We need a tethered crawler that duct-cleaning firms can send into household air ducts: it looks round with a live camera and its own light, then scrubs with an air whip. Today they cut access holes every few metres. Most ducts are 0.6 mm galvanised steel, some aluminium or board. It must pass through 200 x 200 mm ducts and 300 mm round ones with the tool on, turn round in a 450 mm trunk, climb 30 degrees and cross 10 mm seams both ways. I want 0.8 m/s on the level and 30 m of reach. One person lifts it into an opening, so 5.5 kg at most. Lint and dust get everywhere, so keep them out.

The control case is a separate job. It gives 24 V and 60 W, RS-485 commands and a balanced video pair, down an armoured tether: 9.5 mm over the armour, 10 x 24 mm crimp ferrule, eight-pole M12 plug. Stuck crawlers get hauled back by it, so allow 300 N. Customers own air tools with 1/4 inch industrial plugs, up to 0.3 kg, and run them at 7 bar from a separate hose; the crawler's own air line must hold 12 bar. Tool and work lights should aim up and down by hand, over 25 degrees or more.

We'd build about 100 a year and sell through specialist dealers. They also do the repairs, so wheels, electronics and tools have to come off with ordinary hand tools. It's a mid-priced professional machine: cost matters, but a breakdown inside a customer's wall matters more. We have the usual machine-builder's set-up: sheet metal, welding, CNC machining and printing nearby, plus outside moulders, casters, platers, gear cutters and board assemblers.

# The design

**1. What the duct asks for**

I take 5 kg, or 49 N, as the working mass. A 30 degree slope then needs 49 × sin 30 = 24.5 N of pull, plus tether drag. The other cases are a square 10 mm seam, a 300 N haul on the tether and 12 bar in the air line. In a 200 mm duct there is no room to turn, so it must reverse as well as it drives forwards.

**2. Two wheels and a trailing tail**

Four skid-steered wheels of 97 mm need a wheelbase of about 110. At a friction of 0.7, turning costs 0.7 × 49 × 0.055 = 1.9 N m. Across a 132 mm track that is 0.69 N m at each side's wheels, which is all that a drive gives continuously here.

With two coaxial wheels only the tail slides sideways. It carries about 23 N on acetal, so at a friction of 0.25 a turn takes about 0.26 N m a side. The round body is concentric with the wheels, so a seam across the duct meets the treads before the barrel.

The price is that the body reacts the wheel torque. It also rests 11 degrees nose up, and the camera with it.

**3. Holding the tail down**

The centre of mass is estimated 15.4 mm behind the axle and 56 above the floor. Weight holds the tail down by about 0.75 N m, against 2.4 N m when both drives peak in reverse and lift it. Ballast 110 mm behind the axle would need 1.65 / (9.81 × 0.11) = 1.5 kg, which breaks the mass limit.

Two neodymium magnets therefore sit under the tail, 58.5 behind the axle and 12.5 off the floor. I estimate 35 N of pull on 0.6 mm steel. That adds 35 × 0.0585 = 2.0 N m and puts about 18 N more on the treads. On the 30 degree climb the treads then carry about 44 N, so the friction needed is 24.5 / 44 = 0.56. Without magnets it would be 0.95.

The tail's side cheeks are stainless 304, because magnetic steel half a millimetre from the magnets would short their field. So is the 0.5 mm runner glued under the magnets, which are brittle and would chip on a sharp edge.

**4. Two drives inside 178 mm**

Each motor with gearbox and encoder is 76 mm long, with a 19 mm shaft. Two end to end take 190 mm and leave no room for wheels. So they lie side by side, low in the barrel, facing opposite ways, and each drives its axle through a 19:29 gear pair.

- Torque: 0.48 × 29/19 × 0.95 = 0.70 N m at each wheel, 1.2 at peak. Both together pull 1.4 / 0.0485 = 29 N continuously.
- Speed: 310 × 19/29 = 203 rpm, or 1.0 m/s.
- Gear teeth: 103 N at peak over 6.5 mm of face gives about 64 MPa, low for 42CrMo4.
- Bearings: a 6900 sits 1 mm from the tread's middle and a 688 floats 22 mm further in. Weight and magnets together are 84 N, against a static rating above 1 kN.
- Hub key: 1.2 / 0.005 = 240 N on 3 × 1.2 mm of flank is 67 MPa in the aluminium hub.

**5. Wheels that come off with one nut**

The wheel is dished over the end cover, which brings the tread back over the bearing. Eight screws and a dowel join it to a keyed hub, and one 16 mm nut holds the hub. At 4 N m the M8 × 1 nut clamps with about 2.5 kN.

The NBR tread has 46 ribs of knobs to hook on seams. Lifting both wheels over a square 10 mm edge takes about 49 N × 29.5 mm = 1.45 N m forwards, where the drives' reaction presses the tail down. In reverse it unloads the tail, and the same edge takes about 80 N × 29.5 mm = 2.4 N m, all of the peak.

**6. One barrel, few leaks**

A single aluminium barrel carries everything, so drives, camera and tail locate on one piece. O-rings seal both covers, the tail and the hatch; a silicone gasket seals the front; lip seals run on hardened sleeves on the axles. The hatch's lid is the tool holder's base, which saves a separate cover.

**7. Seeing and aiming**

A board camera looks out between two dimmable 1 W lamps. Two flashlights with their own cells ride beside the air tube, so no wire crosses the tilt hinge.

The holder tilts 22 degrees down and 8 up. Its clamp lies 3 mm above the barrel, and at 8 up less than 1 mm is left. Two set screws lock it on necks of a hardened pin.

**8. Air line**

The stainless tube has G1/4 threads at both ends, each drawn up on a flat sealing ring. At its thinnest, under the thread, 12 bar gives 1.2 × 6.6 / 2.4 = 3.3 MPa. Its collar bears on the clamp, so a pull on the tool doesn't rest on the set screw. In the whip head, barbed inserts wedge three polyurethane tubes from behind, so that pressure tightens them.

**9. Tail, tether and steps**

The plug must not carry the haul. A strap clamps the tether's ferrule to a steel bar: two M3 screws at about 1.5 kN each give 3000 × 0.15 × 2 = 900 N of grip. The pull goes on through the cheeks to an aluminium block and four M4 screws in the barrel, 75 N each.

Two crowned acetal rollers carry the tail. A skid between them has a 40 degree ramp for reversing over a seam. The cheeks clear a flat floor by 3.5 mm.

**10. Power and leads**

Both motors at 1.1 A take 53 W; camera, lamps and logic bring it to about 57 W. The board limits the whole draw to 2.4 A. Its six sockets face up under the hatch, and every lead is plugged in from above. Video has its own twisted pair, apart from the motors' return.

**11. How the pieces are made, at 100 a year**

- Barrel, motor plates, covers, wheels, hubs, wheel nuts, whip head: turned from aluminium bar, then milled, broached or drilled where needed. Each cover's pilot, bearing seat and seal seat are bored in one chucking. No casting tool is needed.
- Front plate, holder, clamp, tail block: milled aluminium, with any cross holes drilled in a jig.
- Gears: turned blanks hobbed on their bores. The pinion's hub is smaller than its root circle, so the hob runs out.
- Axles, air tube, spindle: turned stainless 303. Seal sleeves and hinge pin: 420, hardened and ground.
- Treads: moulded, the one family that pays for a mould. A loose core lets the ring fold inwards, and four segments release the knobs.
- Cheeks, magnet runner, skid, gasket, lamp panes: laser cut; cheeks and runner are then bevelled, and the cheeks countersunk.
- Tail bar, magnet yoke, strap: milled from mild steel bar and zinc plated.
- Collar, sleeve, rollers: turned acetal. Whip bush: turned brass.
- Control board: made and populated outside.
- Bought: gear motors, bearings, seals, magnets, camera, LEDs, flashlights, couplings, connectors.

**12. Assembly and service**

1. Slide each drive into the barrel, lead its cable out through the hatch and screw its plate down.
2. Build axle, bearings and gear into each cover, and close the barrel.
3. Fit the front with camera and lamps, then the tail block with the tether socket.
4. Lay the board on its ledges and plug in all six leads.
5. Add cheeks, magnet yoke, bar and rollers, then the wheels.
6. Screw the holder over the hatch before the flashlights go in, since they cover its screws.
7. Tighten the whip bush by its inner hexagon, screw on the head, plug in and clamp the tether.

For service, one nut frees a wheel. The board comes out after the flashlights, the holder's four screws, six plugs and its own four screws. Scallops in the cheeks let finger and thumb reach the tether plug's ring.

**13. Check against the brief**

- 200 × 200 duct: met. It is 178 wide, and about 180 high at the whip head with the holder fully up. With the wheels on a 10 mm seam that becomes about 203, so the holder must be set lower to cross one.
- 300 round duct: met; the whip head reaches about 236 mm at full tilt.
- Turning in 450: met for the crawler, about 370 swept; the tether's bend behind it is to be tested.
- 30 degree climb: on steel, to be tested; it needs 0.56 friction, and rated pull leaves only 4 N for tether drag. Off steel, or in a small round duct where the wheels ride high and lift the magnets away, missed: about 25 degrees at a friction of 0.7. A sharp top can stop it anywhere. Question to the buyer: will 25 degrees do there? If not, it must run on four driven wheels, which need only tan 30 = 0.58 of friction but a new layout, at most 5.5 − 5 = 0.5 kg heavier.
- 10 mm seams: on steel, to be tested, for grip on the edge (a smooth tread would need tan 37.5 = 0.77, so the knobs must hook) and, in reverse, for torque, where the peak is only just enough. In reverse from a standstill, missed off steel, in a small round duct or with a 0.3 kg tool on: the tail lifts before the wheels climb, so it needs a run-up or a pull on the tether. The buyer must also say whether the operator may always help it back by the tether. Otherwise this takes the four driven wheels too: midway along their 110 mm wheelbase, the centre of mass lies 55 mm behind the front axle, well past the edge's 29.5.
- 0.8 m/s: met, 1.0 at full voltage and about 0.9 with the tether's drop.
- 30 m reach: to be tested for drag, with 29 N available on level steel and about 25 off it, where grip at 0.7 sets the limit.
- 5.5 kg: not shown yet. About 5 kg is an estimate, too near the limit, so the pieces' masses have to be summed.
- 24 V and 60 W: met, limited to 24 × 2.4 = 57.6 W.
- Tether: met; the eight-pole M12 socket takes supply, RS-485 and video, and the strap fits the 10 mm ferrule.
- 300 N haul: met by calculation; the strap's friction is to be tested.
- 12 bar: met in the tube, 3.3 MPa against a yield of about 190; joints to be tested, with a blind plug in the whip's place. Missed in the whip's own tubes, rated 10 bar: unless the buyer exempts the whip, they need a 12 bar grade.
- 0.3 kg tools: carried, in a 1/4 inch industrial coupler, but the hold-down falls to about 2.4 N m, no more than the peak torque. The tilt lock's grip is to be tested.
- Aiming: met, 30 degrees.
- Looking round: missed in ducts under about 370 mm, where it sees only ahead, as the camera is fixed and the crawler can't turn round. Will that do for the buyer? If not, the camera needs a pan and tilt mount.
- Dust: seals to be tested.
- Hand-tool repairs: met for wheels, board, camera, lamps and tools. A glued pane would have to be broken out to reach a lamp's LED. So the pane is bedded in silicone sealant, and a 0.6 mm gap round it lets a knife in; a hexagon key and a soldering iron then free the LED.
- Breakdowns: the life of drives, seals and treads isn't shown, and needs an endurance run.
- Cost: not costed; all pieces have to be priced at 100 a year.

Weak spots, all still open:

- Off steel, a descent or a reverse climb steeper than about 15 degrees (15.4 behind against 56 high) needs the tether held taut. If the buyer can't allow that, it takes the four driven wheels.
- The top of a 30 degree ramp must be rounded, to about 100 mm radius, or the tail lands on the runner under its magnets. No customer can round a duct's bend, so this one can't stay: the runner keeps the edge off the magnets, but whether it slides over a sharp top, with the magnets 0.5 mm from the steel, has to be tested. If it sticks, they need a mount that lifts them. With the treads' 2.5 mm knobs worn off, the magnets' front end sinks 1.8 mm, and a seam leaves only 12.5 − 10 − 1.8 = 0.7 mm for the runner, so it is no thicker than 0.5.
- A lone obstacle between the wheels touches the barrel's end rings above 6.5 mm. So does a 10 mm seam crossed more than about 35 degrees off square: rings or wheels must give 3.5 mm more.
- The steel bar stands 2 mm behind the magnets and takes some of their flux, so the 35 N needs measuring. If it falls short, the bar must be stainless 304 too.

The model below has two driven wheels, not the four that the buyer's answers may call for. Its release waits for those answers and for all the changes, sums and tests named above.

design.py (build123d, millimetres) builds the pieces and their assembly, and ends with product, the parts list, where each made piece names the folder of its shop programs. Its other words: bodies: what moves as one, the first standing still; joins: how the copies of a body hold; joints: a tree, each at 0 in the pose drawn; holds_by: the pair that keeps a setting, or hand, or load; stops: copies that meet at the end of a range; couples: gears, screws, belts and cables; rolls: how it runs on the floor; cables: drawn only; order: each copy with the way it comes from, and how far; show: about six seconds of the product at work; along: threaded on before the wire is fixed; yearly: how many are made in a year; spec: the ratings, loads, sizes and flows of such a product; drives: what moves each axis; tools: tool points with their payload. Part 1 of 3:

FILE: design.py
"""Two-wheeled tethered crawler that inspects air ducts and cleans them with an air whip.

Body sizes run from the middle of the axle: x to the left wheel, -y along the camera, z up.
"""

import math

from build123d import *


WIDTH = 178
EDGE = 0.5  # edge break and lead-in
BREAK = 0.3  # the same on small bores
REAMING = 0.2  # what a drill leaves for the reamer
SLIP = 0.03  # what comes off a shaft or pilot for a slip fit
PRESS = 0.02  # what a dowel is tight in its hole
PITCHES = {2: 0.4, 2.5: 0.45, 3: 0.5, 4: 0.7}  # ISO coarse threads
CLEARANCE = {2: 2.4, 2.5: 2.9, 3: 3.4, 4: 4.5}
CAP_HEADS = {2: (3.8, 1.5), 2.5: (4.5, 2), 3: (5.5, 2.5), 4: (7, 3)}  # ISO 4762: head, key
SUNK_HEAD = 2.24  # ISO 10642: head over thread
PILOT_BEYOND = 3  # pitches that a blind hole is drilled past its thread
O_CORD, O_GROOVE_W, O_GROOVE_DEEP = 1.5, 2, 1.15

# Barrel
BARREL_D, BARREL_L = 84, 87
BARREL_END = BARREL_L / 2
SLOT_W, SLOT_Z = 62.5, 30  # seats for the holder above and for accessories below
TAIL_SEAT = 36
ROOM_W, ROOM_TOP, ROOM_FLOOR, ROOM_R = 54, 8, -18, 8  # the room for the motors
HATCH_L, HATCH_W, HATCH_R = 54, 48, 12  # the way to the board, its fuses and all its plugs, shut by the holder's base
LEDGE_Z, LEDGE_GAP, LEDGE_R, HATCH_FLOOR = 12, 40, 7, 4  # the board lies on a ledge at each end of the hatch
MOTOR_PLAY = 1
WINDOW_W, WINDOW_H, WINDOW_R = 50, 33.2, 4.5  # behind the front plate
ACCESSORY_HOLES, ACCESSORY_THREAD = [(x, y) for x in (-10, 10) for y in (-25, 0, 25)], 4.5

# Drives: 19 to 1 in the gearbox and 29 to 19 in the cover give 200 rpm, 1 m/s and 29 N of pull
MODULE, PINION_TEETH, GEAR_TEETH, BACKLASH = 0.8, 19, 29, 0.06
CENTRES = MODULE * (PINION_TEETH + GEAR_TEETH) / 2
MOTOR_ANGLE = -30
GEARBOX_D, GEARBOX_L, CAN_D, CAN_L, ENCODER_L = 32, 26, 28, 41, 9
MOTOR_BOSS_D, MOTOR_BOSS_L, MOTOR_PCD, MOTOR_THREAD = 16, 2, 26, 6
MOTOR_SHAFT_D, MOTOR_SHAFT_L, MOTOR_FLAT, MOTOR_FLAT_L = 6, 19, 2.5, 14
MOTOR_OUTLET_L, MOTOR_OUTLET_Z = 6, 15.5  # where its flat lead leaves the encoder, above the motor's axis
PLATE_D, PLATE_PLAY, PLATE_T, PLATE_X = 72, 0.1, 5, 40
PLATE_SCREWS, DOWEL_AT, DOWEL_D, DOWEL_L, DOWEL_DEEP = [(0, 32), (0, -32)], (31, 11), 3, 8, 4.5
END_THREAD = 5.8
PINION_X, PINION_W, PINION_HUB_D, PINION_L, PINION_SCREW = 45.7, 8.5, 11.5, 13.3, 10.9
GEAR_X, GEAR_W = 47.5, 6.5
AXLE_D, AXLE_X, AXLE_END, COLLAR_D = 10, 40.4, 88.8, 12.5
AXLE_THREAD, AXLE_PITCH, AXLE_SHOULDER, RELIEF_D, RELIEF_W = 8, 1, 80.5, 6.6, 1.6
KEY, KEY_L, KEYWAY_SHAFT, KEYWAY_HUB = 3, 6, 1.8, 1.4  # DIN 6885 A
KEYS_X = (50.7, 77)
CLIP_T, CLIP_SLOT, SHAFT_GROOVE, BORE_GROOVE = 1, 1.1, 9.6, 23  # DIN 471 10 x 1, DIN 472 22 x 1
# A 6900 under the tread's middle holds the axle both ways; a 688 floats in the motor plate, 22 further in
BEARING_D, BEARING_W, BEARING_X, BEARING_FIT = 22, 6, 62, 0.004  # both are k5 on the axle and H7 outside
BEARING_END = BEARING_X + BEARING_W
SUPPORT_BORE, SUPPORT_D, SUPPORT_W = 8, 16, 5
SEAL_BORE, SEAL_D, SEAL_W, SEAL_SEAT = 12, 20, 4, 4.3

# End cover: only its rim shows between barrel and wheel
COVER_D = 78
COVER_RIM_L, COVER_DOME_D, COVER_DOME_L, BOSS_D, COVER_L = 13.5, 57, 20, 29, 29.8
GEAR_ROOM_D, GEAR_ROOM_L, LIP_D, PINION_ROOM_D, PINION_ROOM_L = 57, 11.3, 15, 13, 17
COVER_RELIEF = 0.4  # off the motor plate, so that the cover seats on the barrel alone
COVER_PCD, COVER_ANGLES, COVER_GRIP, COVER_BORE = 66, (60, 120, 250, 290), 6.5, 6.4
COVER_RING_D, COVER_RING_BORE, COVER_RING_T = 6, 3.5, 1  # DIN 7603, under each cover screw

# Wheel
WHEEL_D, RIM_D, WHEEL_X = 97, 87, 48
WHEEL_R, WHEEL_L = WHEEL_D / 2, WIDTH / 2 - WHEEL_X
FACE_D, BEVEL_L, RECESS_D, RECESS_MOUTH, RECESS_BEVEL = 74, 5.5, 32, 40, 3
WEB_X, WEB_T, WHEEL_GAP = 74, 4.5, 1.2
TREAD_X, TREAD_W, TREAD_BASE_D = 49, 34, 92
RIM_LIP_D, TREAD_BORE = 89.5, RIM_D + 2 * SLIP  # the tread stops on the lip, and is bonded
RIBS, KNOB_PITCH, KNOB_W, NECK_W = 46, 4, 5.2, 2.8
HUB_X, HUB_PILOT_D, FLANGE_D, FLANGE_T, HUB_PCD, HUB_SCREWS = 73.8, 16, 31.6, 3.5, 25, 8
HUB_DOWEL_D, HUB_DOWEL_L, HUB_DOWEL_OUT, HUB_DOWEL_HOLE_D, HUB_DOWEL_DEEP = 2.5, 6, 1.7, 2.6, 2.1
NUT_X = WEB_X + WEB_T + FLANGE_T
NUT_AF, NUT_L, NUT_BEVEL, NUT_RING_D, NUT_RING_L = 16, 7, 1.8, 11, 1

# Front plate, with z forward from its back
FRONT_W, FRONT_H, FRONT_R, FRONT_CROWN = 81, 40, 3, 58
FRONT_SEAT, SEAT_PLAY, GASKET_T, GASKET_SQUEEZED = 36.5, 0.3, 1, 0.8
FRONT_PAD_D, GASKET_NOTCH = 5.6, 6.2  # pads under the screws set the gasket's squeeze
FRONT_BACK = FRONT_SEAT + GASKET_SQUEEZED
FRONT_T = FRONT_CROWN - FRONT_BACK
FRONT_LAND = FRONT_T - FRONT_H / 2
FRONT_SCREWS, FRONT_BORE, FRONT_GRIP, FRONT_THREAD = (62, 34), 7, 4.7, 9
LAMP_X, LAMP_D, LENS_HOLE_D = 25.4, 23.3, 22
LAMP_STEP, LAMP_WELL_D, LAMP_FLOOR = 13.7, 21.3, 5.2
STAR_D, STAR_T, STAR_R, STAR_SCREWS, STAR_LEAD, LEAD_HOLE_D = 20, 1.6, 8.3, (60, 240), 120, 3
REFLECTOR_D, REFLECTOR_RIM = 23, 1
PANE_D, PANE_T, PANE_SEAT_D = 24, 1.5, 25.2  # the gap round the pane lets a knife in
LENS_D, LENS_TIP, COLLAR_TOP = 14, 19.7, 16
LENS_BASE_D, LENS_BASE_L, COLLAR_AT, COLLAR_SEAT, COLLAR_FLANGE_D, COLLAR_ROOM_D, COLLAR_PLAY = 17, 4, 4.8, 6.5, 24, 26, 0.15
LENS_RING_AT, COLLAR_RING_AT = 2.5, 6.5  # the middles of the collar's two O-rings
CAMERA_W, CAMERA_T, CAMERA_HOLES, CAMERA_SPACER = 32, 1.6, 28, 3
CAMERA_ROOM, CAMERA_ROOM_R, CAMERA_FLOOR, CAMERA_THREAD = 33.6, 2.5, 3.7, 4.4

# Control board and its JST PH sockets
BOARD_L, BOARD_W, BOARD_T, BOARD_R, BOARD_HOLES, BOARD_HOLE_D = 53, 41, 1.6, 8, (46, 20), 2.7
BOARD_TOP = LEDGE_Z + BOARD_T
PH_PITCH, PH_DEEP, PH_HIGH, PH_ENTRY, PH_PLUG_L, PH_PLUG_T, PH_ROW = 2, 4.5, 6, 4.8, 6.8, 3.4, 14.5
# Each socket's pins and its middle; all face up, in a rear and a front row
SOCKETS = {
    "tether": (8, (8, PH_ROW)),
    "left motor": (6, (-10, PH_ROW)),
    "right motor": (6, (12, -PH_ROW)),
    "camera": (3, (-7.5, -PH_ROW)),
    "left lamp": (2, (0.8, -PH_ROW)),
    "right lamp": (2, (-15.8, -PH_ROW)),
}

# Holder
BASE_W, BASE_L, BASE_T = 62, 55, 2.5
LID_T, LID_PLAY = 4, 0.2  # the base goes on down into the hatch, and is 6.5 thick under its lugs
BASE_SCREWS, BASE_THREAD = (54.5, 47.5), 8.5  # blind, outside the hatch's O-ring
HINGE_Y, HINGE_Z, PIN_D, PIN_L, PIN_PLAY = -13, 39, 6, 60, 0.05
PIN_FLAT, PIN_FLAT_L = 2.5, 32  # the lugs' set screws stand on it
PIN_NECK_D, PIN_NECK_W = 5.6, 4.15  # the lock screws bear on necks, and can't mar the journals
KNUCKLE_PITCH, KNUCKLE_W, KNUCKLE_L, KNUCKLE_DROP, KNUCKLE_BEVEL, LUG_L, LUG_FOOT_R = 12.3, 12, 14, 5, 2.5, 12, 4
TILT_UP, TILT_DOWN = 8, 22
TOOL_Z, TORCH_X = 62.5, 33.5
CLAMP_H, CLAMP_FRONT, CLAMP_REAR, CLAMP_BEVEL = 35, -20, 16, 1
CLAMP_BOTTOM = TOOL_Z - CLAMP_H / 2
CLAMP_SCREW_Y = -2
# The clamp's underside lands on the lugs' rear edges going up, and on their stepped front edges going down
HINGE_GAP, LUG_STEP = CLAMP_BOTTOM - HINGE_Z, 4
LUG_RISE, LUG_FRONT = ((HINGE_GAP - LUG_L / 2 * math.sin(math.radians(tilt))) / math.cos(math.radians(tilt)) for tilt in (TILT_UP, TILT_DOWN))
TORCH_D, TORCH_BORE, TORCH_HEAD_D, TORCH_HEAD_L, TORCH_L = 25.4, 25.5, 34.5, 44, 133  # a 1 inch flashlight
TORCH_LENS_D, TORCH_LIP, TORCH_LENS_Z, TORCH_LED_Z = 30, 1, 41, 20
TORCH_CUP_D, TORCH_CUP_L, TORCH_FACETS = 21, 11, 18  # the reflector's inner cup, under a faceted cone

# Air line: lengths run forward from the axle. Its 1/4 inch pipe threads are G1/4 to ISO 228, each drawn up on a sealing ring
PIPE_D, PIPE_PITCH, PIPE_DRILL, PIPE_L, PIPE_TAPPED = 13.157, 1.337, 11.8, 10, 12.5
PIPE_RING_D, PIPE_RING_BORE, PIPE_RING_T = 17.9, 14.2, 1.5  # DIN 7603 14 x 18
TUBE_D, TUBE_BORE, TUBE_COLLAR_D, TUBE_COLLAR_L, TUBE_AF = 18, 9, 21.5, 10, 19
SLEEVE_D, SLEEVE_BEVEL, SLEEVE_PLAY = 24.5, 1.5, 0.3
ADAPTER_AT, ADAPTER_AF, ADAPTER_D, ADAPTER_L = 90, 19, 21, 17  # the coupler's own hexagon
TUBE_START, TUBE_END = -CLAMP_REAR - TUBE_COLLAR_L, ADAPTER_AT - PIPE_RING_T
COUPLER_AT, COUPLER_L, COUPLER_D, COUPLER_BODY_D, COUPLER_NOSE_D = ADAPTER_AT + ADAPTER_L, 28, 23.5, 18, 22
COUPLER_TRAVEL, COUPLER_SKIRT_D, COUPLER_BORE = 4.5, 21.4, 7  # the sleeve draws back over the hexagon to let the plug go
COUPLER_THREAD, COUPLER_PITCH, COUPLER_SPIGOT_L = 14, 1, 7  # its body comes screwed and sealed into the hexagon
PLUG_AT, PLUG_AF, PLUG_HEX_L, PLUG_COLLAR_L, PLUG_NOSE_L, PLUG_BORE = 141, 14, 7, 2, 24, 5  # 1/4 inch industrial profile
PLUG_SEAT = PLUG_HEX_L + PLUG_COLLAR_L
BUSH_AT, BUSH_D, BUSH_L = PLUG_AT + PLUG_SEAT + PIPE_RING_T, 19.5, 9.5
BUSH_TAPPED, BUSH_DRILLED, BUSH_KEY, BUSH_SPIGOT_L = 10.5, 13, 10, 9  # a hexagon key holds it from inside
WHIP_THREAD, WHIP_PITCH, WHIP_RELIEF_D, WHIP_RELIEF_W, WHIP_RING_D = 16, 1, 14.6, 2.15, 17  # an O-ring lies in the thread's relief
HEAD_AT, HEAD_L, HEAD_D, HEAD_NECK_D, HEAD_CONE_L, HEAD_BEVEL = BUSH_AT + BUSH_L, 25.5, 26, 21, 16, 1.2
HEAD_RECESS_D, HEAD_RECESS_L, WHIPS, WHIP_PCD, WHIP_D, WHIP_HOLE_D, WHIP_MOUTH_D = 21, 3, 3, 10, 3.2, 3.4, 4.4
HEAD_TAPPED, HEAD_ROOM_L = 11, 13.5
# Each tube runs through the head, and a barbed insert wedges it in its hole; pressure and pull draw the insert on to its collar
BARB_L, BARB_D, BARB_RIDGE_D, BARB_BORE, BARB_COLLAR_D, BARB_COLLAR_L = 8, 2.2, 2.7, 1.5, 4.4, 1

# Tail
TAIL_W, CHEEK_T, CHEEK_TOP, CHEEK_BEVEL = 61, 8, 23, 2
ROLLER_Y, ROLLER_Z, ROLLER_D, ROLLER_END_D = 127.5, -14, 20, 18
CHEEK_R = 6.5  # about the rollers' axis: the cheeks clear a flat floor by 3.5, their outer edges by 5.5, and a duct of 250 by 1.2
CHEEK_FRONT, CHEEK_END, CHEEK_BOTTOM = TAIL_SEAT + 0.5, ROLLER_Y + CHEEK_R, ROLLER_Z - CHEEK_R
CHEEK_CORNERS = [(112, CHEEK_TOP, 12), (CHEEK_END, 5, 16), (CHEEK_END, CHEEK_BOTTOM, CHEEK_R)]  # y, z, radius
SCALLOP_Y, SCALLOP_D, CHEEK_EAR_R = 68, 26, 4  # lets finger and thumb at the tether plug's ring
BLOCK_W = TAIL_W - 2 * CHEEK_T
BLOCK_TOP, BLOCK_BOTTOM, BLOCK_HEAD, SPIGOT_D, SPIGOT_L, SPIGOT_WAY = 21.5, -8.5, 54, 20, 4, 13
TAIL_SCREWS, TAIL_DOWEL, TAIL_GRIP, TAIL_BORE, TAIL_THREAD = [(x, z) for z in (16.5, 2.5) for x in (-17, 17)], (17, 9.5), 13.5, 8, 7.7
BAR_START, BAR_END, BAR_BOTTOM, SHELF_Z, REBATE_Y = 91, 131, -20, -3, 116
BLOCK_SCREWS, BAR_SCREWS, CHEEK_THREAD = [(47.5, 9.5), (47.5, -4.5)], [(95.5, 1.5), (95.5, -13)], 9.2
TETHER_Z, TETHER_D = 8, 9.5
SOCKET_THREAD, SOCKET_PITCH, SOCKET_L, SOCKET_FACE = 16, 1.5, 15, 4  # M12 panel socket
TETHER_PLUG_AT, TETHER_PLUG_L, CORE_D, PLUG_ROOM_W, PLUG_ROOM_R = BLOCK_HEAD - 4.5, 46, 6.5, 22, 4.5
PLUG_ROOM_WALL = (BLOCK_W - PLUG_ROOM_W) / 2
SADDLE_START, FERRULE_D, FERRULE_L = 106, 10, 24
STRAP_W, STRAP_L, STRAP_T, STRAP_GAP, STRAP_SCREW_X, STRAP_THREAD = 44, 12, 12, 0.5, 9, 8.7
STRAP_Y = SADDLE_START + STRAP_L / 2
# A skid between the two rollers leads them over a step of 10, forwards by its keel and backwards by its ramp
SKID_T, SKID_PLAY, SKID_SLOT, SKID_RAMP, SKID_FLAT, SKID_TIP_R = 8, 0.2, 4, 40, 23, 1
ROLLER_L, ROLLER_BORE, SPINDLE_D, SPINDLE_THREAD = 18, 8.2, 8, 9
ROLLER_X = (BLOCK_W + SKID_T) / 4 - ROLLER_L / 2
# Two magnets of opposite poles pull about 35 N on a steel duct of 0.6 sheet, 58 behind the axle. That puts 18 N more on the treads,
# and with the weight holds the tail down by 2.8 N m, against the drives' 2.4. They pass over a seam of 10, also on worn treads.
# Sizes from the axle and from the floor
MAGNET_L, MAGNET_W, MAGNET_T, MAGNET_Y, MAGNET_GAP = 50, 20, 10, 58.5, 12.5
RUNNER_T = 0.5  # it lies under the magnets, and still passes over a seam of 10 on worn treads
YOKE_T, YOKE_RIB_W, YOKE_RIB_H, YOKE_SCREWS = 6.5, 4, 1.5, (-3, 20)

# The body leans back until the roller meets the floor
PITCH = math.degrees(math.asin((WHEEL_R - ROLLER_D / 2) / math.hypot(ROLLER_Y, ROLLER_Z)) + math.atan2(ROLLER_Z, ROLLER_Y))

UP = (Align.CENTER, Align.CENTER, Align.MIN)
DOWN = (Align.CENTER, Align.CENTER, Align.MAX)


def polar(radius, angle):
    return radius * math.cos(math.radians(angle)), radius * math.sin(math.radians(angle))


def corners(width, height):
    return [(x * width / 2, y * height / 2) for x, y in ((1, 1), (-1, 1), (-1, -1), (1, -1))]


def facing(origin, way, x_dir=(1, 0, 0)):
    return Plane(origin=origin, x_dir=x_dir, z_dir=way)


def on_body(y, z):
    """A place behind the axle and above the floor, in the body's sizes."""
    return tuple(Vector(y, z - WHEEL_R).rotate(Axis.Z, PITCH))[:2]


def half_section(points):
    """The sketch of a turned piece, from (radius, z) points."""
    with BuildSketch(Plane.XZ) as sketch:
        with BuildLine():
            Polyline(*points, close=True)
        make_face()
    return sketch.sketch


def drilled(d, depth):
    """A hole down from each current location."""
    Cylinder(d / 2, depth, align=DOWN, mode=Mode.SUBTRACT)


def tapped(d, depth):
    """A blind thread down from each current location, with its pilot."""
    drilled(d, depth)
    drilled(d - PITCHES[d], depth + PILOT_BEYOND * PITCHES[d])


def countersunk(d, depth):
    drilled(CLEARANCE[d], depth)
    Cone(0, SUNK_HEAD * d / 2, SUNK_HEAD * d / 2, align=DOWN, mode=Mode.SUBTRACT)


def broken_bore(d, length):
    """The half section's points up a through bore with a lead-in at each end."""
    return [(d / 2 + BREAK, 0), (d / 2, BREAK), (d / 2, length - BREAK), (d / 2 + BREAK, length)]


def hexagon(flats, z):
    with BuildSketch(Plane.XY.offset(z)) as sketch:
        RegularPolygon(flats / 2, 6, major_radius=False)
    return sketch.sketch


def toothed(teeth):
    """The outline of a 20 degree involute gear, with a tooth on +x."""
    pitch_r = MODULE * teeth / 2
    base_r, tip_r, root_r = pitch_r * math.cos(math.radians(20)), pitch_r + MODULE, pitch_r - 1.25 * MODULE

    def involute(r):
        pressure = math.acos(base_r / r)
        return math.degrees(math.tan(pressure) - pressure)

    def half_tooth(r):
        return 90 / teeth - math.degrees(BACKLASH / 2 / pitch_r) + involute(pitch_r) - involute(r)

    flank = (base_r, pitch_r, tip_r)
    with BuildSketch() as sketch:
        with BuildLine():
            for k in range(teeth):
                at, after = 360 * k / teeth, 360 * (k + 1) / teeth
                ThreePointArc(*[polar(r, at - half_tooth(r)) for r in flank])
                ThreePointArc(*[polar(tip_r, at + side * half_tooth(tip_r)) for side in (-1, 0, 1)])
                ThreePointArc(*[polar(r, at + half_tooth(r)) for r in reversed(flank)])
                foot = half_tooth(base_r)
                Polyline(polar(base_r, at + foot), polar(root_r, at + foot + 1), polar(root_r, after - foot - 1), polar(base_r, after - foot))
        make_face()
    return sketch.sketch


# Hole patterns on a barrel end, seen from outside with the second axis up
MOTOR_AT = polar(CENTRES, MOTOR_ANGLE)
MOTOR_SCREWS = [(MOTOR_AT[0] + x, MOTOR_AT[1] + y) for x, y in (polar(MOTOR_PCD / 2, MOTOR_ANGLE + 45 + 90 * k) for k in range(4))]
COVER_SCREWS = [polar(COVER_PCD / 2, angle) for angle in COVER_ANGLES]
HUB_HOLES = [polar(HUB_PCD / 2, 360 * k / HUB_SCREWS) for k in range(HUB_SCREWS)]
HUB_DOWEL_AT = polar(HUB_PCD / 2, 180 / HUB_SCREWS)
WHIP_HOLES = [polar(WHIP_PCD / 2, 180 + 360 * k / WHIPS) for k in range(WHIPS)]
ENDS = [facing((0, 0, 0), (side, 0, 0), (0, side, 0)) for side in (1, -1)]  # left, right


def on_lamps(*angles):
    """Places on the bolt circles of both LED stars, mirrored about the camera."""
    return [(side * (LAMP_X + x), y) for side in (1, -1) for x, y in (polar(STAR_R, angle) for angle in angles)]


# Body

def round_the_hatch(offset):
    """Length, width and corner radius of a line beside the hatch's wall."""
    return HATCH_L + 2 * offset, HATCH_W + 2 * offset, HATCH_R + offset


def make_barrel():
    with BuildPart() as barrel:
        Cylinder(BARREL_D / 2, BARREL_L, rotation=(0, 90, 0))
        chamfer(barrel.edges().filter_by(GeomType.CIRCLE), EDGE)
        with Locations(facing((0, 0, BARREL_D), (0, 0, 1)), facing((0, 0, -BARREL_D), (0, 0, -1))):
            Box(SLOT_W, BARREL_D, BARREL_D - SLOT_Z, align=DOWN, mode=Mode.SUBTRACT)
        with Locations(facing((0, TAIL_SEAT, 0), (0, 1, 0))):
            Box(SLOT_W, BARREL_D, BARREL_D, align=UP, mode=Mode.SUBTRACT)
        front = Plane.XZ.offset(FRONT_SEAT)
        with BuildSketch(front):
            RectangleRounded(FRONT_W + SEAT_PLAY, FRONT_H + SEAT_PLAY, FRONT_R + SEAT_PLAY / 2)
        extrude(amount=BARREL_D, mode=Mode.SUBTRACT)

        # One room runs through for both motors
        with BuildSketch(Plane.YZ):
            with Locations((0, (ROOM_TOP + ROOM_FLOOR) / 2)):
                RectangleRounded(ROOM_W, ROOM_TOP - ROOM_FLOOR, ROOM_R)
            with Locations(MOTOR_AT, (-MOTOR_AT[0], MOTOR_AT[1])):
                Circle((CAN_D + MOTOR_PLAY) / 2)
        extrude(amount=BARREL_END, both=True, mode=Mode.SUBTRACT)
        for end in ENDS:
            with Locations(end.offset(BARREL_END)):
                drilled(PLATE_D, BARREL_END - PLATE_X)
                drilled(PLATE_D + 2 * O_GROOVE_W, O_GROOVE_DEEP)
            with Locations(end.offset(PLATE_X)):
                with Locations(MOTOR_AT):
                    drilled(GEARBOX_D + MOTOR_PLAY, GEARBOX_L + MOTOR_PLAY)
                with Locations(*COVER_SCREWS, *PLATE_SCREWS):
                    tapped(3, END_THREAD)
                with Locations(DOWEL_AT):
                    drilled(DOWEL_D - PRESS, DOWEL_DEEP)
                    drilled(DOWEL_D - REAMING, DOWEL_DEEP + 1)

        with BuildSketch(front):
            RectangleRounded(WINDOW_W, WINDOW_H, WINDOW_R)
        extrude(amount=MOTOR_AT[0] - FRONT_SEAT, mode=Mode.SUBTRACT)
        with Locations(front):
            with Locations(*corners(*FRONT_SCREWS)):
                tapped(3, FRONT_THREAD)
        with Locations(facing((0, TAIL_SEAT, TETHER_Z), (0, 1, 0))):
            drilled(SPIGOT_D, SPIGOT_WAY)
            drilled(SPIGOT_D + 2 * O_GROOVE_W, O_GROOVE_DEEP)
        with Locations(*[facing((x, TAIL_SEAT, z), (0, 1, 0)) for x, z in TAIL_SCREWS]):
            tapped(4, TAIL_THREAD)
        with Locations(facing((TAIL_DOWEL[0], TAIL_SEAT, TAIL_DOWEL[1]), (0, 1, 0))):
            drilled(DOWEL_D - PRESS, DOWEL_DEEP)
            drilled(DOWEL_D - REAMING, DOWEL_DEEP + 1)

        for outline, floor in ((round_the_hatch(O_GROOVE_W), SLOT_Z - O_GROOVE_DEEP), (round_the_hatch(0), LEDGE_Z), ((LEDGE_GAP, HATCH_W, LEDGE_R), HATCH_FLOOR)):
            with BuildSketch(Plane.XY.offset(SLOT_Z)):
                RectangleRounded(*outline)
            extrude(amount=floor - SLOT_Z, mode=Mode.SUBTRACT)
        with Locations((0, 0, SLOT_Z)):
            with Locations(*corners(*BASE_SCREWS)):
                tapped(3, BASE_THREAD)
        with Locations((0, 0, LEDGE_Z)):
            with Locations(*corners(*BOARD_HOLES)):
                drilled(2.5, LEDGE_Z - ROOM_TOP)
        with Locations(facing((0, 0, -SLOT_Z), (0, 0, -1))):
            with Locations(*ACCESSORY_HOLES):
                tapped(3, ACCESSORY_THREAD)
    return barrel.part


def make_motor_plate():
    with BuildPart() as plate:
        Cylinder((PLATE_D - PLATE_PLAY) / 2, PLATE_T, align=UP)
        Hole(SUPPORT_D / 2)
        chamfer(plate.edges().filter_by(GeomType.CIRCLE), BREAK)
        with Locations((0, 0, PLATE_T)):
            with Locations(MOTOR_AT):
                drilled(MOTOR_BOSS_D, PLATE_T)
            with Locations(*MOTOR_SCREWS, *PLATE_SCREWS):
                countersunk(3, PLATE_T)
            with Locations(*COVER_SCREWS):
                drilled(CLEARANCE[3], PLATE_T)
            with Locations(DOWEL_AT):
                drilled(DOWEL_D + SLIP, PLATE_T)
    return plate.part


COVER_PILOT_L = PLATE_X + PLATE_T - BARREL_END + COVER_RELIEF
COVER_SHOULDER = BEARING_END - BARREL_END
COVER_GROOVE = BEARING_X - BARREL_END - CLIP_SLOT
COVER_OUTSIDE = [
    (COVER_D / 2 - 0.2, 0), (COVER_D / 2, 0.2), (COVER_D / 2, COVER_RIM_L), (COVER_DOME_D / 2, COVER_DOME_L),
    (BOSS_D / 2, COVER_DOME_L), (BOSS_D / 2, COVER_L - EDGE), (BOSS_D / 2 - EDGE, COVER_L),
]
COVER_INSIDE = [
    (PLATE_D / 2 + 0.3, 0), (PLATE_D / 2, 0.3), (PLATE_D / 2, COVER_PILOT_L), (GEAR_ROOM_D / 2, COVER_PILOT_L),
    (GEAR_ROOM_D / 2, GEAR_ROOM_L), (BEARING_D / 2 + 0.3, GEAR_ROOM_L), (BEARING_D / 2, GEAR_ROOM_L + 0.3),
    (BEARING_D / 2, COVER_SHOULDER), (SEAL_D / 2 + 0.2, COVER_SHOULDER), (SEAL_D / 2, COVER_SHOULDER + EDGE),
    (SEAL_D / 2, COVER_SHOULDER + SEAL_SEAT), (LIP_D / 2, COVER_SHOULDER + SEAL_SEAT), (LIP_D / 2, COVER_L),
]


def make_end_cover():
    with BuildPart() as cover:
        revolve(half_section(COVER_OUTSIDE + COVER_INSIDE[::-1]), Axis.Z)
        with Locations((0, 0, COVER_GROOVE + CLIP_SLOT)):
            drilled(BORE_GROOVE, CLIP_SLOT)
        with Locations((*MOTOR_AT, PINION_ROOM_L)):
            drilled(PINION_ROOM_D, PINION_ROOM_L)
        with Locations((0, 0, COVER_DOME_L)):
            with Locations(*COVER_SCREWS):
                drilled(CLEARANCE[3], COVER_DOME_L)
                drilled(COVER_BORE, COVER_DOME_L - COVER_GRIP)
    return cover.part


def make_pinion():
    with BuildPart() as pinion:
        Cylinder(PINION_HUB_D / 2, PINION_L, align=UP)
        chamfer(pinion.edges().sort_by(Axis.Z)[-1], EDGE)
        extrude(toothed(PINION_TEETH), PINION_W)
        revolve(half_section([(0, 0), *broken_bore(MOTOR_SHAFT_D, PINION_L), (0, PINION_L)]), Axis.Z, mode=Mode.SUBTRACT)
        with Locations(facing((PINION_HUB_D / 2, 0, PINION_SCREW), (1, 0, 0), (0, 1, 0))):
            drilled(3, PINION_HUB_D / 2)
    return pinion.part


KEYWAY_TO = AXLE_D / 2 + KEYWAY_HUB


def make_axle_gear():
    with BuildPart() as gear:
        extrude(toothed(GEAR_TEETH), GEAR_W)
        revolve(half_section([(0, 0), *broken_bore(AXLE_D, GEAR_W), (0, GEAR_W)]), Axis.Z, mode=Mode.SUBTRACT)
        Box(KEYWAY_TO, KEY, GEAR_W, align=(Align.MIN, Align.CENTER, Align.MIN), mode=Mode.SUBTRACT)
    return gear.part


AXLE_SEAT_R, JOURNAL_R, JOURNAL_END = (AXLE_D - SLIP) / 2, (SUPPORT_BORE + BEARING_FIT) / 2, AXLE_X + SUPPORT_W
AXLE_OUTSIDE = [(r, x - AXLE_X) for r, x in [
    (JOURNAL_R - BREAK, AXLE_X), (JOURNAL_R, AXLE_X + BREAK), (JOURNAL_R, JOURNAL_END),
    (AXLE_SEAT_R - 0.2, JOURNAL_END), (AXLE_SEAT_R, JOURNAL_END + 0.2), (AXLE_SEAT_R, GEAR_X + GEAR_W),
    (COLLAR_D / 2, GEAR_X + GEAR_W), (COLLAR_D / 2, BEARING_X),
    ((AXLE_D + BEARING_FIT) / 2, BEARING_X), ((AXLE_D + BEARING_FIT) / 2, BEARING_END), (AXLE_SEAT_R, BEARING_END + EDGE),
    (AXLE_SEAT_R, AXLE_SHOULDER - 0.3), (AXLE_SEAT_R - 0.3, AXLE_SHOULDER),
    (AXLE_THREAD / 2, AXLE_SHOULDER), (AXLE_THREAD / 2, AXLE_END - 0.7), (AXLE_THREAD / 2 - 0.7, AXLE_END),
]]


def make_axle():
    with BuildPart() as axle:
        revolve(half_section([(0, 0), *AXLE_OUTSIDE, (0, AXLE_END - AXLE_X)]), Axis.Z)
        for d, x, width in ((SHAFT_GROOVE, GEAR_X - CLIP_SLOT, CLIP_SLOT), (RELIEF_D, AXLE_SHOULDER, RELIEF_W)):
            with BuildSketch(Plane.XY.offset(x - AXLE_X)):
                Circle(COLLAR_D / 2)
                Circle(d / 2, mode=Mode.SUBTRACT)
            extrude(amount=width, mode=Mode.SUBTRACT)
        with BuildSketch(Plane.YZ.offset(AXLE_D / 2 - KEYWAY_SHAFT)):
            with Locations(*[(0, x - AXLE_X) for x in KEYS_X]):
                SlotOverall(KEY_L, KEY, rotation=90)
        extrude(amount=KEY, mode=Mode.SUBTRACT)
    return axle.part


SEAL_SLEEVE_L = HUB_X - BEARING_END
SEAL_SLEEVE_OUTSIDE = [(SEAL_BORE / 2 - 0.25, 0), (SEAL_BORE / 2, 0.7), (SEAL_BORE / 2, SEAL_SLEEVE_L)]


def make_seal_sleeve():
    with BuildPart() as sleeve:
        revolve(half_section([(AXLE_D / 2, 0), *SEAL_SLEEVE_OUTSIDE, (AXLE_D / 2, SEAL_SLEEVE_L)]), Axis.Z)
    return sleeve.part


# Wheels

WHEEL_OUTSIDE = [
    (RIM_LIP_D / 2 - BREAK, 0), (RIM_LIP_D / 2, BREAK), (RIM_LIP_D / 2, TREAD_X - WHEEL_X),
    (RIM_D / 2, TREAD_X - WHEEL_X), (RIM_D / 2, WHEEL_L - BEVEL_L), (FACE_D / 2, WHEEL_L),
]
WHEEL_RECESS = [
    (RECESS_MOUTH / 2, WHEEL_L), (RECESS_D / 2, WHEEL_L - RECESS_BEVEL), (RECESS_D / 2, WEB_X + WEB_T - WHEEL_X),
    (HUB_PILOT_D / 2 + EDGE, WEB_X + WEB_T - WHEEL_X), (HUB_PILOT_D / 2, WEB_X + WEB_T - WHEEL_X - EDGE), (HUB_PILOT_D / 2, WEB_X - WHEEL_X),
]
WHEEL_HOLLOW = [(r + WHEEL_GAP, x - WHEEL_X) for r, x in [  # follows the end cover
    (COVER_D / 2 + EDGE, WHEEL_X), (COVER_D / 2, WHEEL_X + EDGE), (COVER_D / 2, BARREL_END + COVER_RIM_L + WHEEL_GAP),
    (COVER_DOME_D / 2, BARREL_END + COVER_DOME_L + WHEEL_GAP), (BOSS_D / 2, BARREL_END + COVER_DOME_L + WHEEL_GAP), (BOSS_D / 2, WEB_X),
]]


def make_wheel():
    with BuildPart() as wheel:
        revolve(half_section(WHEEL_OUTSIDE + WHEEL_RECESS + WHEEL_HOLLOW[::-1]), Axis.Z)
        with Locations((0, 0, WEB_X + WEB_T - WHEEL_X)):
            with Locations(*HUB_HOLES):
                drilled(2.5, WEB_T)
            with Locations(HUB_DOWEL_AT):
                drilled(HUB_DOWEL_D - PRESS, WEB_T)
    return wheel.part


def make_tread():
    steps = round(2 * TREAD_W / KNOB_PITCH)
    flank = [((NECK_W if k % 2 else KNOB_W) / 2, TREAD_W * k / steps) for k in range(steps + 1)]
    with BuildPart() as rib:  # a chain of knobs across the tread
        with BuildSketch(Plane.XZ.offset(RIM_D / 2 + 1)):
            Polygon(*flank, *[(-x, z) for x, z in reversed(flank)], align=None)
        extrude(amount=WHEEL_D - RIM_D)
        Cylinder(WHEEL_R, TREAD_W, align=UP, mode=Mode.INTERSECT)
    with BuildPart() as tread:
        Cylinder(TREAD_BASE_D / 2, TREAD_W, align=UP)
        Hole(TREAD_BORE / 2)
        with PolarLocations(0, RIBS):
            add(rib.part)
    return tread.part


HUB_L = NUT_X - HUB_X
HUB_OUTSIDE = [
    ((HUB_PILOT_D - SLIP) / 2 - EDGE, 0), ((HUB_PILOT_D - SLIP) / 2, EDGE), ((HUB_PILOT_D - SLIP) / 2, HUB_L - FLANGE_T),
    (FLANGE_D / 2 - 0.3, HUB_L - FLANGE_T), (FLANGE_D / 2, HUB_L - FLANGE_T + 0.3), (FLANGE_D / 2, HUB_L),
]


def make_hub():
    with BuildPart() as hub:
        revolve(half_section(HUB_OUTSIDE + broken_bore(AXLE_D, HUB_L)[::-1]), Axis.Z)
        Box(KEYWAY_TO, KEY, HUB_L, align=(Align.MIN, Align.CENTER, Align.MIN), mode=Mode.SUBTRACT)
        with Locations((0, 0, HUB_L)):  # sunk, so that the nut's socket seats on the flange
            with Locations(*HUB_HOLES):
                countersunk(2.5, FLANGE_T)
        with Locations(facing((*HUB_DOWEL_AT, HUB_L - FLANGE_T), (0, 0, -1))):
            drilled(HUB_DOWEL_HOLE_D, HUB_DOWEL_DEEP)
    return hub.part


NUT_OUTSIDE = [(NUT_AF / 2 - 0.4, NUT_L), (NUT_AF / 2 - 0.4 + NUT_BEVEL, NUT_L - NUT_BEVEL), (NUT_AF / 2 - 0.4 + NUT_BEVEL, 0)]


def make_wheel_nut():  # a nut's usual height: its thread bears 15 kN, and clamps hub, sleeve and inner ring with 2.5
    with BuildPart() as nut:
        revolve(half_section([(0, NUT_L), *NUT_OUTSIDE, (0, 0)]), Axis.Z)
        extrude(hexagon(NUT_AF, 0), NUT_L, mode=Mode.INTERSECT)
        with Locations((0, 0, NUT_L)):
            drilled(AXLE_THREAD, NUT_L)
            drilled(NUT_RING_D, NUT_RING_L)
    return nut.part


# Camera and lamps

def make_front_plate():
    with BuildPart() as plate:
        with BuildSketch():
            RectangleRounded(FRONT_W, FRONT_H, FRONT_R)
        extrude(amount=FRONT_LAND)
        with BuildSketch(Plane.XY.offset(FRONT_LAND)):
            RectangleRounded(FRONT_W, FRONT_H, FRONT_R)
            split(bisect_by=Plane.XZ, keep=Keep.BOTTOM)
        revolve(axis=Axis((0, 0, FRONT_LAND), (1, 0, 0)), revolution_arc=180)
        with Locations(*corners(*FRONT_SCREWS)):
            Cylinder(FRONT_PAD_D / 2, GASKET_SQUEEZED, align=DOWN)
        with Locations((0, 0, COLLAR_SEAT)):
            drilled(COLLAR_ROOM_D, COLLAR_SEAT)
            Cone(LENS_HOLE_D / 2 + EDGE, LENS_HOLE_D / 2, EDGE, align=UP, mode=Mode.SUBTRACT)
        with Locations((0, 0, FRONT_T + 1)):
            drilled(LENS_HOLE_D, FRONT_T + 1)
            with Locations((LAMP_X, 0), (-LAMP_X, 0)):
                drilled(PANE_SEAT_D, FRONT_T + 1 - LAMP_STEP - REFLECTOR_RIM)
                drilled(LAMP_D, FRONT_T + 1 - LAMP_STEP)
                drilled(LAMP_WELL_D, FRONT_T + 1 - LAMP_FLOOR)
            with Locations(*corners(*FRONT_SCREWS)):
                drilled(FRONT_BORE, FRONT_T + 1 - FRONT_GRIP)
                drilled(CLEARANCE[3], FRONT_T + 1 + GASKET_SQUEEZED)
        with Locations((0, 0, LAMP_FLOOR)):
            with Locations(*on_lamps(*STAR_SCREWS)):
                drilled(2, LAMP_FLOOR)
            with Locations(*on_lamps(STAR_LEAD)):
                drilled(LEAD_HOLE_D, LAMP_FLOOR)
        with BuildSketch():
            RectangleRounded(CAMERA_ROOM, CAMERA_ROOM, CAMERA_ROOM_R)
        extrude(amount=CAMERA_FLOOR, mode=Mode.SUBTRACT)
        with Locations(facing((0, 0, CAMERA_FLOOR), (0, 0, -1))):
            with Locations(*corners(CAMERA_HOLES, CAMERA_HOLES)):
                tapped(2, CAMERA_THREAD)
    return plate.part


def make_front_gasket():
    with BuildPart() as gasket:
        with BuildSketch():
            RectangleRounded(FRONT_W, FRONT_H, FRONT_R)
            RectangleRounded(WINDOW_W, WINDOW_H, WINDOW_R, mode=Mode.SUBTRACT)
            with Locations(*corners(FRONT_SCREWS[0], FRONT_H)):
                SlotCenterToCenter(FRONT_H - FRONT_SCREWS[1], GASKET_NOTCH, rotation=90, mode=Mode.SUBTRACT)
        extrude(amount=GASKET_T)
    return gasket.part


def make_lamp_pane():
    with BuildPart() as pane:
        Cylinder(PANE_D / 2, PANE_T, align=UP)
    return pane.part


COLLAR_L, LENS_COLLAR_R = COLLAR_TOP - COLLAR_AT, (LENS_HOLE_D - COLLAR_PLAY) / 2
LENS_COLLAR_OUTSIDE = [
    (COLLAR_FLANGE_D / 2, 0), (COLLAR_FLANGE_D / 2, COLLAR_SEAT - COLLAR_AT), (LENS_COLLAR_R, COLLAR_SEAT - COLLAR_AT),
    (LENS_COLLAR_R, COLLAR_L - BREAK), (LENS_COLLAR_R - BREAK, COLLAR_L),
]
LENS_COLLAR_INSIDE = [(LENS_HOLE_D / 2 - 1, COLLAR_L), (LENS_D / 2 + COLLAR_PLAY, COLLAR_L - 2), (LENS_D / 2 + COLLAR_PLAY, 0)]
LENS_GROOVE_D, COLLAR_GROOVE_D = LENS_D + 2 * O_GROOVE_DEEP, LENS_HOLE_D - 2 * O_GROOVE_DEEP


def make_lens_collar():  # seals the lens in the plate; its flange lies between the plate's shoulder and the lens holder
    with BuildPart() as collar:
        revolve(half_section(LENS_COLLAR_OUTSIDE + LENS_COLLAR_INSIDE), Axis.Z)
        with Locations((0, 0, LENS_RING_AT)):
            Cylinder(LENS_GROOVE_D / 2, O_GROOVE_W, mode=Mode.SUBTRACT)
        with BuildSketch(Plane.XY.offset(COLLAR_RING_AT)):
            Circle(COLLAR_FLANGE_D / 2)
            Circle(COLLAR_GROOVE_D / 2, mode=Mode.SUBTRACT)
        extrude(amount=O_GROOVE_W / 2, both=True, mode=Mode.SUBTRACT)
    return collar.part


def make_control_board():
    with BuildPart() as board:
        with BuildSketch():
            RectangleRounded(BOARD_L, BOARD_W, BOARD_R)
            with Locations(*corners(*BOARD_HOLES)):
                Circle(BOARD_HOLE_D / 2, mode=Mode.SUBTRACT)
        extrude(amount=BOARD_T)
    return board.part


# Holder: base and clamp are drawn about the hinge pin

BASE_FLOOR = SLOT_Z - HINGE_Z
LUGS_X = (-KNUCKLE_PITCH, KNUCKLE_PITCH)
KNUCKLES_X = (-2 * KNUCKLE_PITCH, 0, 2 * KNUCKLE_PITCH)
PIN_NECKS = [PIN_L / 2 + x - PIN_NECK_W / 2 for x in KNUCKLES_X[::2]]
CLAMP_SCREWS = [(x, CLAMP_SCREW_Y - HINGE_Y) for x in (-TORCH_X, 0, TORCH_X)]


def make_holder_base():
    with BuildPart() as base:
        underside = Plane.XY.offset(BASE_FLOOR).shift_origin((0, -HINGE_Y, BASE_FLOOR))
        with BuildSketch(underside):
            RectangleRounded(*round_the_hatch(-LID_PLAY / 2))
        extrude(amount=-LID_T)
        chamfer(base.edges().group_by(Axis.Z)[0], EDGE)
        with Locations(underside):
            Box(BASE_W, BASE_L, BASE_T, align=UP)
        with BuildSketch(*[Plane.YZ.offset(x) for x in LUGS_X]):
            half = LUG_L / 2
            Polygon((half, BASE_FLOOR), (half, LUG_RISE), (LUG_STEP - half, LUG_RISE), (LUG_STEP - half, LUG_FRONT), (-half, LUG_FRONT), (-half, BASE_FLOOR), align=None)
            Circle(PIN_D / 2, mode=Mode.SUBTRACT)
            with Locations((-half - LUG_FOOT_R, BASE_FLOOR + BASE_T + LUG_FOOT_R)):  # each lug's front blends into the plate
                Rectangle(LUG_FOOT_R, LUG_FOOT_R, align=(Align.MIN, Align.MAX))
                Circle(LUG_FOOT_R, mode=Mode.SUBTRACT)
        extrude(amount=KNUCKLE_W / 2, both=True)
        with Locations(*[facing((x, -LUG_L / 2, 0), (0, -1, 0)) for x in LUGS_X]):
            drilled(3, LUG_L / 2)
        with Locations(underside.offset(BASE_T)):
            with Locations(*corners(*BASE_SCREWS)):
                countersunk(3, BASE_T)
    return base.part


def make_hinge_pin():  # hardened, so that the lock screws don't dent it
    with BuildPart() as pin:
        Cylinder((PIN_D - PIN_PLAY) / 2, PIN_L, align=UP)
        chamfer(pin.edges().filter_by(GeomType.CIRCLE), EDGE)
        with BuildSketch(*[Plane.XY.offset(z) for z in PIN_NECKS]):
            Circle(PIN_D)
            Circle(PIN_NECK_D / 2, mode=Mode.SUBTRACT)
        extrude(amount=PIN_NECK_W, mode=Mode.SUBTRACT)
        with Locations((0, -PIN_FLAT, PIN_L / 2)):
            Box(PIN_D, PIN_D, PIN_FLAT_L, align=(Align.CENTER, Align.MAX, Align.CENTER), mode=Mode.SUBTRACT)
    return pin.part


CLAMP_BORES = [(-TORCH_X, TORCH_BORE), (0, TUBE_D), (TORCH_X, TORCH_BORE)]


def bore_tool(d, length):
    with BuildPart() as bore:
        revolve(half_section([(0, 0), *broken_bore(d, length), (0, length)]), Axis.Z)
    return bore.part


def make_tool_clamp():
    front = facing((0, CLAMP_FRONT - HINGE_Y, TOOL_Z - HINGE_Z), (0, -1, 0))
    length = CLAMP_REAR - CLAMP_FRONT
    with BuildPart() as clamp:
        with BuildSketch(front):
            SlotCenterToCenter(2 * TORCH_X, CLAMP_H)
        extrude(amount=-length)
        chamfer(clamp.faces().filter_by(Plane.XZ).edges(), CLAMP_BEVEL)
        with Locations((0, 0, HINGE_GAP)):  # the hinge's strip of the underside keeps its square edge
            Box(2 * KNUCKLES_X[-1] + KNUCKLE_W, KNUCKLE_L, CLAMP_BEVEL, align=UP)
        with BuildSketch(*[Plane.YZ.offset(x) for x in KNUCKLES_X]) as knuckle:
            with Locations((0, -KNUCKLE_DROP)):
                Rectangle(KNUCKLE_L, KNUCKLE_DROP + HINGE_GAP, align=(Align.CENTER, Align.MIN))
            chamfer(knuckle.vertices().group_by(Axis.Y)[0], KNUCKLE_BEVEL)
            Circle(PIN_D / 2, mode=Mode.SUBTRACT)
        extrude(amount=KNUCKLE_W / 2, both=True)
        for x, d in CLAMP_BORES:
            with Locations(front * Pos(x, 0, -length)):
                add(bore_tool(d, length), mode=Mode.SUBTRACT)
        with Locations(*[facing((x, -KNUCKLE_L / 2, 0), (0, -1, 0)) for x in KNUCKLES_X[::2]]):
            drilled(4, KNUCKLE_L / 2)
        with Locations(*[(x, y, HINGE_GAP + CLAMP_H) for x, y in CLAMP_SCREWS]):
            drilled(4, CLAMP_H / 2)  # sunk set screws for tube and flashlights
    return clamp.part


# Air line

TUBE_L = TUBE_END - TUBE_START
PIPE_DRILLED = PIPE_TAPPED + 2.5
TUBE_OUTSIDE = [
    (TUBE_COLLAR_D / 2 - EDGE, 0), (TUBE_COLLAR_D / 2, EDGE), (TUBE_COLLAR_D / 2, TUBE_COLLAR_L),
    (TUBE_D / 2 - SLIP, TUBE_COLLAR_L), (TUBE_D / 2 - SLIP, TUBE_L - BREAK), (TUBE_D / 2 - SLIP - BREAK, TUBE_L),
]


def make_air_tube():
    with BuildPart() as tube:
        revolve(half_section([(TUBE_BORE / 2, 0), *TUBE_OUTSIDE, (TUBE_BORE / 2, TUBE_L)]), Axis.Z)
        with Locations(facing((0, 0, TUBE_L), (0, 0, 1)), facing((0, 0, 0), (0, 0, -1))):
            drilled(PIPE_D, PIPE_TAPPED)
            drilled(PIPE_DRILL, PIPE_DRILLED)
        with PolarLocations(TUBE_AF / 2, 2, 90):  # spanner flats
            Box(TUBE_AF, TUBE_AF, TUBE_COLLAR_L, align=(Align.MIN, Align.CENTER, Align.MIN), mode=Mode.SUBTRACT)
    return tube.part


SLEEVE_L = ADAPTER_AT + CLAMP_FRONT - SLEEVE_PLAY
SLEEVE_OUTSIDE = [(SLEEVE_D / 2, 0), (SLEEVE_D / 2, SLEEVE_L - SLEEVE_BEVEL), (SLEEVE_D / 2 - SLEEVE_BEVEL, SLEEVE_L)]


def make_tube_sleeve():
    with BuildPart() as sleeve:
        revolve(half_section([(TUBE_D / 2, 0), *SLEEVE_OUTSIDE, (TUBE_D / 2, SLEEVE_L)]), Axis.Z)
    return sleeve.part


BUSH_END = BUSH_L + BUSH_SPIGOT_L
BUSH_OUTSIDE = [
    (BUSH_D / 2 - 1, 0), (BUSH_D / 2, 1), (BUSH_D / 2, BUSH_L - EDGE), (BUSH_D / 2 - EDGE, BUSH_L),
    (WHIP_THREAD / 2, BUSH_L), (WHIP_THREAD / 2, BUSH_END - 0.7), (WHIP_THREAD / 2 - 0.7, BUSH_END),
]


def make_whip_bush():
    with BuildPart() as bush:
        revolve(half_section([(0, 0), *BUSH_OUTSIDE, (0, BUSH_END)]), Axis.Z)
        with BuildSketch(Plane.XY.offset(BUSH_L)):
            Circle(BUSH_D / 2)
            Circle(WHIP_RELIEF_D / 2, mode=Mode.SUBTRACT)
        extrude(amount=WHIP_RELIEF_W, mode=Mode.SUBTRACT)
        extrude(hexagon(BUSH_KEY, 0), BUSH_END, mode=Mode.SUBTRACT)
        with Locations(facing((0, 0, 0), (0, 0, -1))):
            drilled(PIPE_D, BUSH_TAPPED)
            drilled(PIPE_DRILL, BUSH_DRILLED)
    return bush.part


HEAD_FLOOR = HEAD_L - HEAD_RECESS_L
HEAD_OUTSIDE = [
    (HEAD_NECK_D / 2 - EDGE, 0), (HEAD_NECK_D / 2, EDGE), (HEAD_D / 2, HEAD_CONE_L), (HEAD_D / 2, HEAD_L - HEAD_BEVEL), (HEAD_D / 2 - HEAD_BEVEL, HEAD_L),
]
HEAD_RING_SEAT = [(WHIP_RING_D / 2 + BREAK, 0), (WHIP_RING_D / 2, BREAK), (WHIP_RING_D / 2, WHIP_RELIEF_W)]

def make_whip_head():  # knurled on its straight band
    with BuildPart() as head:
        revolve(half_section([(0, WHIP_RELIEF_W), *HEAD_RING_SEAT[::-1], *HEAD_OUTSIDE, (0, HEAD_L)]), Axis.Z)
        with Locations(facing((0, 0, 0), (0, 0, -1))):
            drilled(WHIP_THREAD, HEAD_TAPPED)
            drilled(WHIP_THREAD - WHIP_PITCH, HEAD_ROOM_L)
        with Locations((0, 0, HEAD_L)):
            drilled(HEAD_RECESS_D, HEAD_RECESS_L)
        with Locations(*[(*at, HEAD_FLOOR) for at in WHIP_HOLES]):
            CounterSinkHole(WHIP_HOLE_D / 2, WHIP_MOUTH_D / 2, HEAD_FLOOR - HEAD_ROOM_L, 90)
    return head.part


# Tail

CHEEK_OUTLINE = [(CHEEK_FRONT, CHEEK_BOTTOM, CHEEK_EAR_R), (CHEEK_FRONT, CHEEK_TOP, CHEEK_EAR_R), *CHEEK_CORNERS]
YOKE_Z = MAGNET_GAP + MAGNET_T
CHEEK_SCREWS = [*BLOCK_SCREWS, *[on_body(MAGNET_Y + y, YOKE_Z + YOKE_T / 2) for y in YOKE_SCREWS], *BAR_SCREWS]


def on_both_sides(places):
    """The mouths of the cheek screws' holes in a piece between the cheeks."""
    return [facing((side * BLOCK_W / 2, y, z), (side, 0, 0), (0, 1, 0)) for side in (1, -1) for y, z in places]


def make_tail_block():
    with BuildPart() as block:
        with Locations(facing((0, TAIL_SEAT, TETHER_Z), (0, 1, 0))):
            Cylinder((SPIGOT_D - SLIP) / 2, SPIGOT_L, align=DOWN)
        chamfer(block.faces().sort_by(Axis.Y)[0].edges(), EDGE)
        with Locations((0, TAIL_SEAT, BLOCK_BOTTOM)):
            Box(BLOCK_W, BLOCK_HEAD - TAIL_SEAT, BLOCK_TOP - BLOCK_BOTTOM, align=(Align.CENTER, Align.MIN, Align.MIN))
        with Locations(facing((0, BLOCK_HEAD, TETHER_Z), (0, 1, 0))):
            drilled(SOCKET_THREAD, BLOCK_HEAD - TAIL_SEAT + SPIGOT_L)
        with Locations(*[facing((x, BLOCK_HEAD, z), (0, 1, 0)) for x, z in TAIL_SCREWS]):
            CounterBoreHole(CLEARANCE[4] / 2, TAIL_BORE / 2, BLOCK_HEAD - TAIL_SEAT - TAIL_GRIP)
        with Locations(facing((TAIL_DOWEL[0], TAIL_SEAT, TAIL_DOWEL[1]), (0, -1, 0))):
            drilled(DOWEL_D + SLIP, DOWEL_DEEP)
            drilled(DOWEL_D - REAMING, DOWEL_DEEP + 1)
        with Locations(*on_both_sides(BLOCK_SCREWS)):
            tapped(4, CHEEK_THREAD)
    return block.part


def make_tail_bar():  # ties the cheeks, anchors the tether and backs the skid; in steel, it outweighs the tool's overhang
    with BuildPart() as bar:
        with BuildSketch(Plane.YZ):
            Polygon((BAR_START, BAR_BOTTOM), (REBATE_Y, BAR_BOTTOM), (REBATE_Y, SHELF_Z), (BAR_END, SHELF_Z), (BAR_END, TETHER_Z), (BAR_START, TETHER_Z), align=None)
        extrude(amount=BLOCK_W / 2, both=True)
        with BuildSketch(Plane.XY.offset(SHELF_Z)):
            with Locations((0, BAR_START)):
                RectangleRounded(PLUG_ROOM_W, 2 * (SADDLE_START - BAR_START), PLUG_ROOM_R)
        extrude(amount=TETHER_Z - SHELF_Z, mode=Mode.SUBTRACT)
        with Locations((0, BAR_START, BAR_BOTTOM)):
            Box(SKID_T + SKID_PLAY, REBATE_Y - BAR_START, SKID_SLOT, align=(Align.CENTER, Align.MIN, Align.MIN), mode=Mode.SUBTRACT)
        with Locations(facing((0, BAR_END, TETHER_Z), (0, 1, 0))):
            drilled(FERRULE_D, BAR_END - SADDLE_START)
        with Locations((-STRAP_SCREW_X, STRAP_Y, TETHER_Z), (STRAP_SCREW_X, STRAP_Y, TETHER_Z)):
            tapped(3, STRAP_THREAD)
        with Locations(*on_both_sides(BAR_SCREWS)):
            tapped(4, CHEEK_THREAD)
        with Locations(*on_both_sides(BAR_SCREWS[:1])):  # the upper core holes run through into the plug's room
            drilled(4 - PITCHES[4], PLUG_ROOM_WALL)
    return bar.part


def make_magnet_yoke():  # the magnets draw each other against its rib
    with BuildPart() as yoke:
        Box(BLOCK_W, MAGNET_L, YOKE_T, align=UP)
        Box(YOKE_RIB_W, MAGNET_L, YOKE_RIB_H, align=DOWN)
        with Locations(*on_both_sides([(y, YOKE_T / 2) for y in YOKE_SCREWS])):
            tapped(4, CHEEK_THREAD)
    return yoke.part


def make_magnet_runner():  # keeps a sharp edge off the magnets
    with BuildPart() as runner:
        Box(2 * MAGNET_W + YOKE_RIB_W, MAGNET_L, RUNNER_T, align=DOWN)
        chamfer(runner.edges().group_by(Axis.Z)[0], BREAK)
    return runner.part


def make_left_cheek():
    with BuildPart() as cheek:
        with BuildSketch() as outline:
            Polygon(*[(y, z) for y, z, _ in reversed(CHEEK_OUTLINE)], align=None)
            with Locations((SCALLOP_Y, CHEEK_TOP)):
                SlotCenterToCenter(2 * (CHEEK_TOP - TETHER_Z), SCALLOP_D, rotation=90, mode=Mode.SUBTRACT)
            for y, z, radius in [*CHEEK_OUTLINE, *[(SCALLOP_Y + side * SCALLOP_D / 2, CHEEK_TOP, CHEEK_EAR_R) for side in (1, -1)]]:
                fillet(outline.vertices().sort_by_distance((y, z, 0))[0], radius)
        extrude(amount=CHEEK_T)
        chamfer(cheek.edges().group_by(Axis.Z)[-1], CHEEK_BEVEL)
        with Locations((0, 0, CHEEK_T)):
            with Locations(*CHEEK_SCREWS):
                countersunk(4, CHEEK_T)
            with Locations((ROLLER_Y, ROLLER_Z)):
                countersunk(3, CHEEK_T)
    return cheek.part


def make_right_cheek():
    left = make_left_cheek()
    with BuildPart() as cheek:
        add(mirror(left, about=Plane.YZ, mode=Mode.PRIVATE))
    return cheek.part


def make_tether_strap():  # grips the tether's armour, so that the plug carries no pull
    with BuildPart() as strap:
        Box(STRAP_W, STRAP_L, STRAP_T, align=UP)
        with Locations((0, 0, -STRAP_GAP)):
            Cylinder(FERRULE_D / 2, STRAP_L, rotation=(90, 0, 0), mode=Mode.SUBTRACT)
        with Locations((-STRAP_SCREW_X, 0), (STRAP_SCREW_X, 0)):
            Hole(CLEARANCE[3] / 2)
    return strap.part
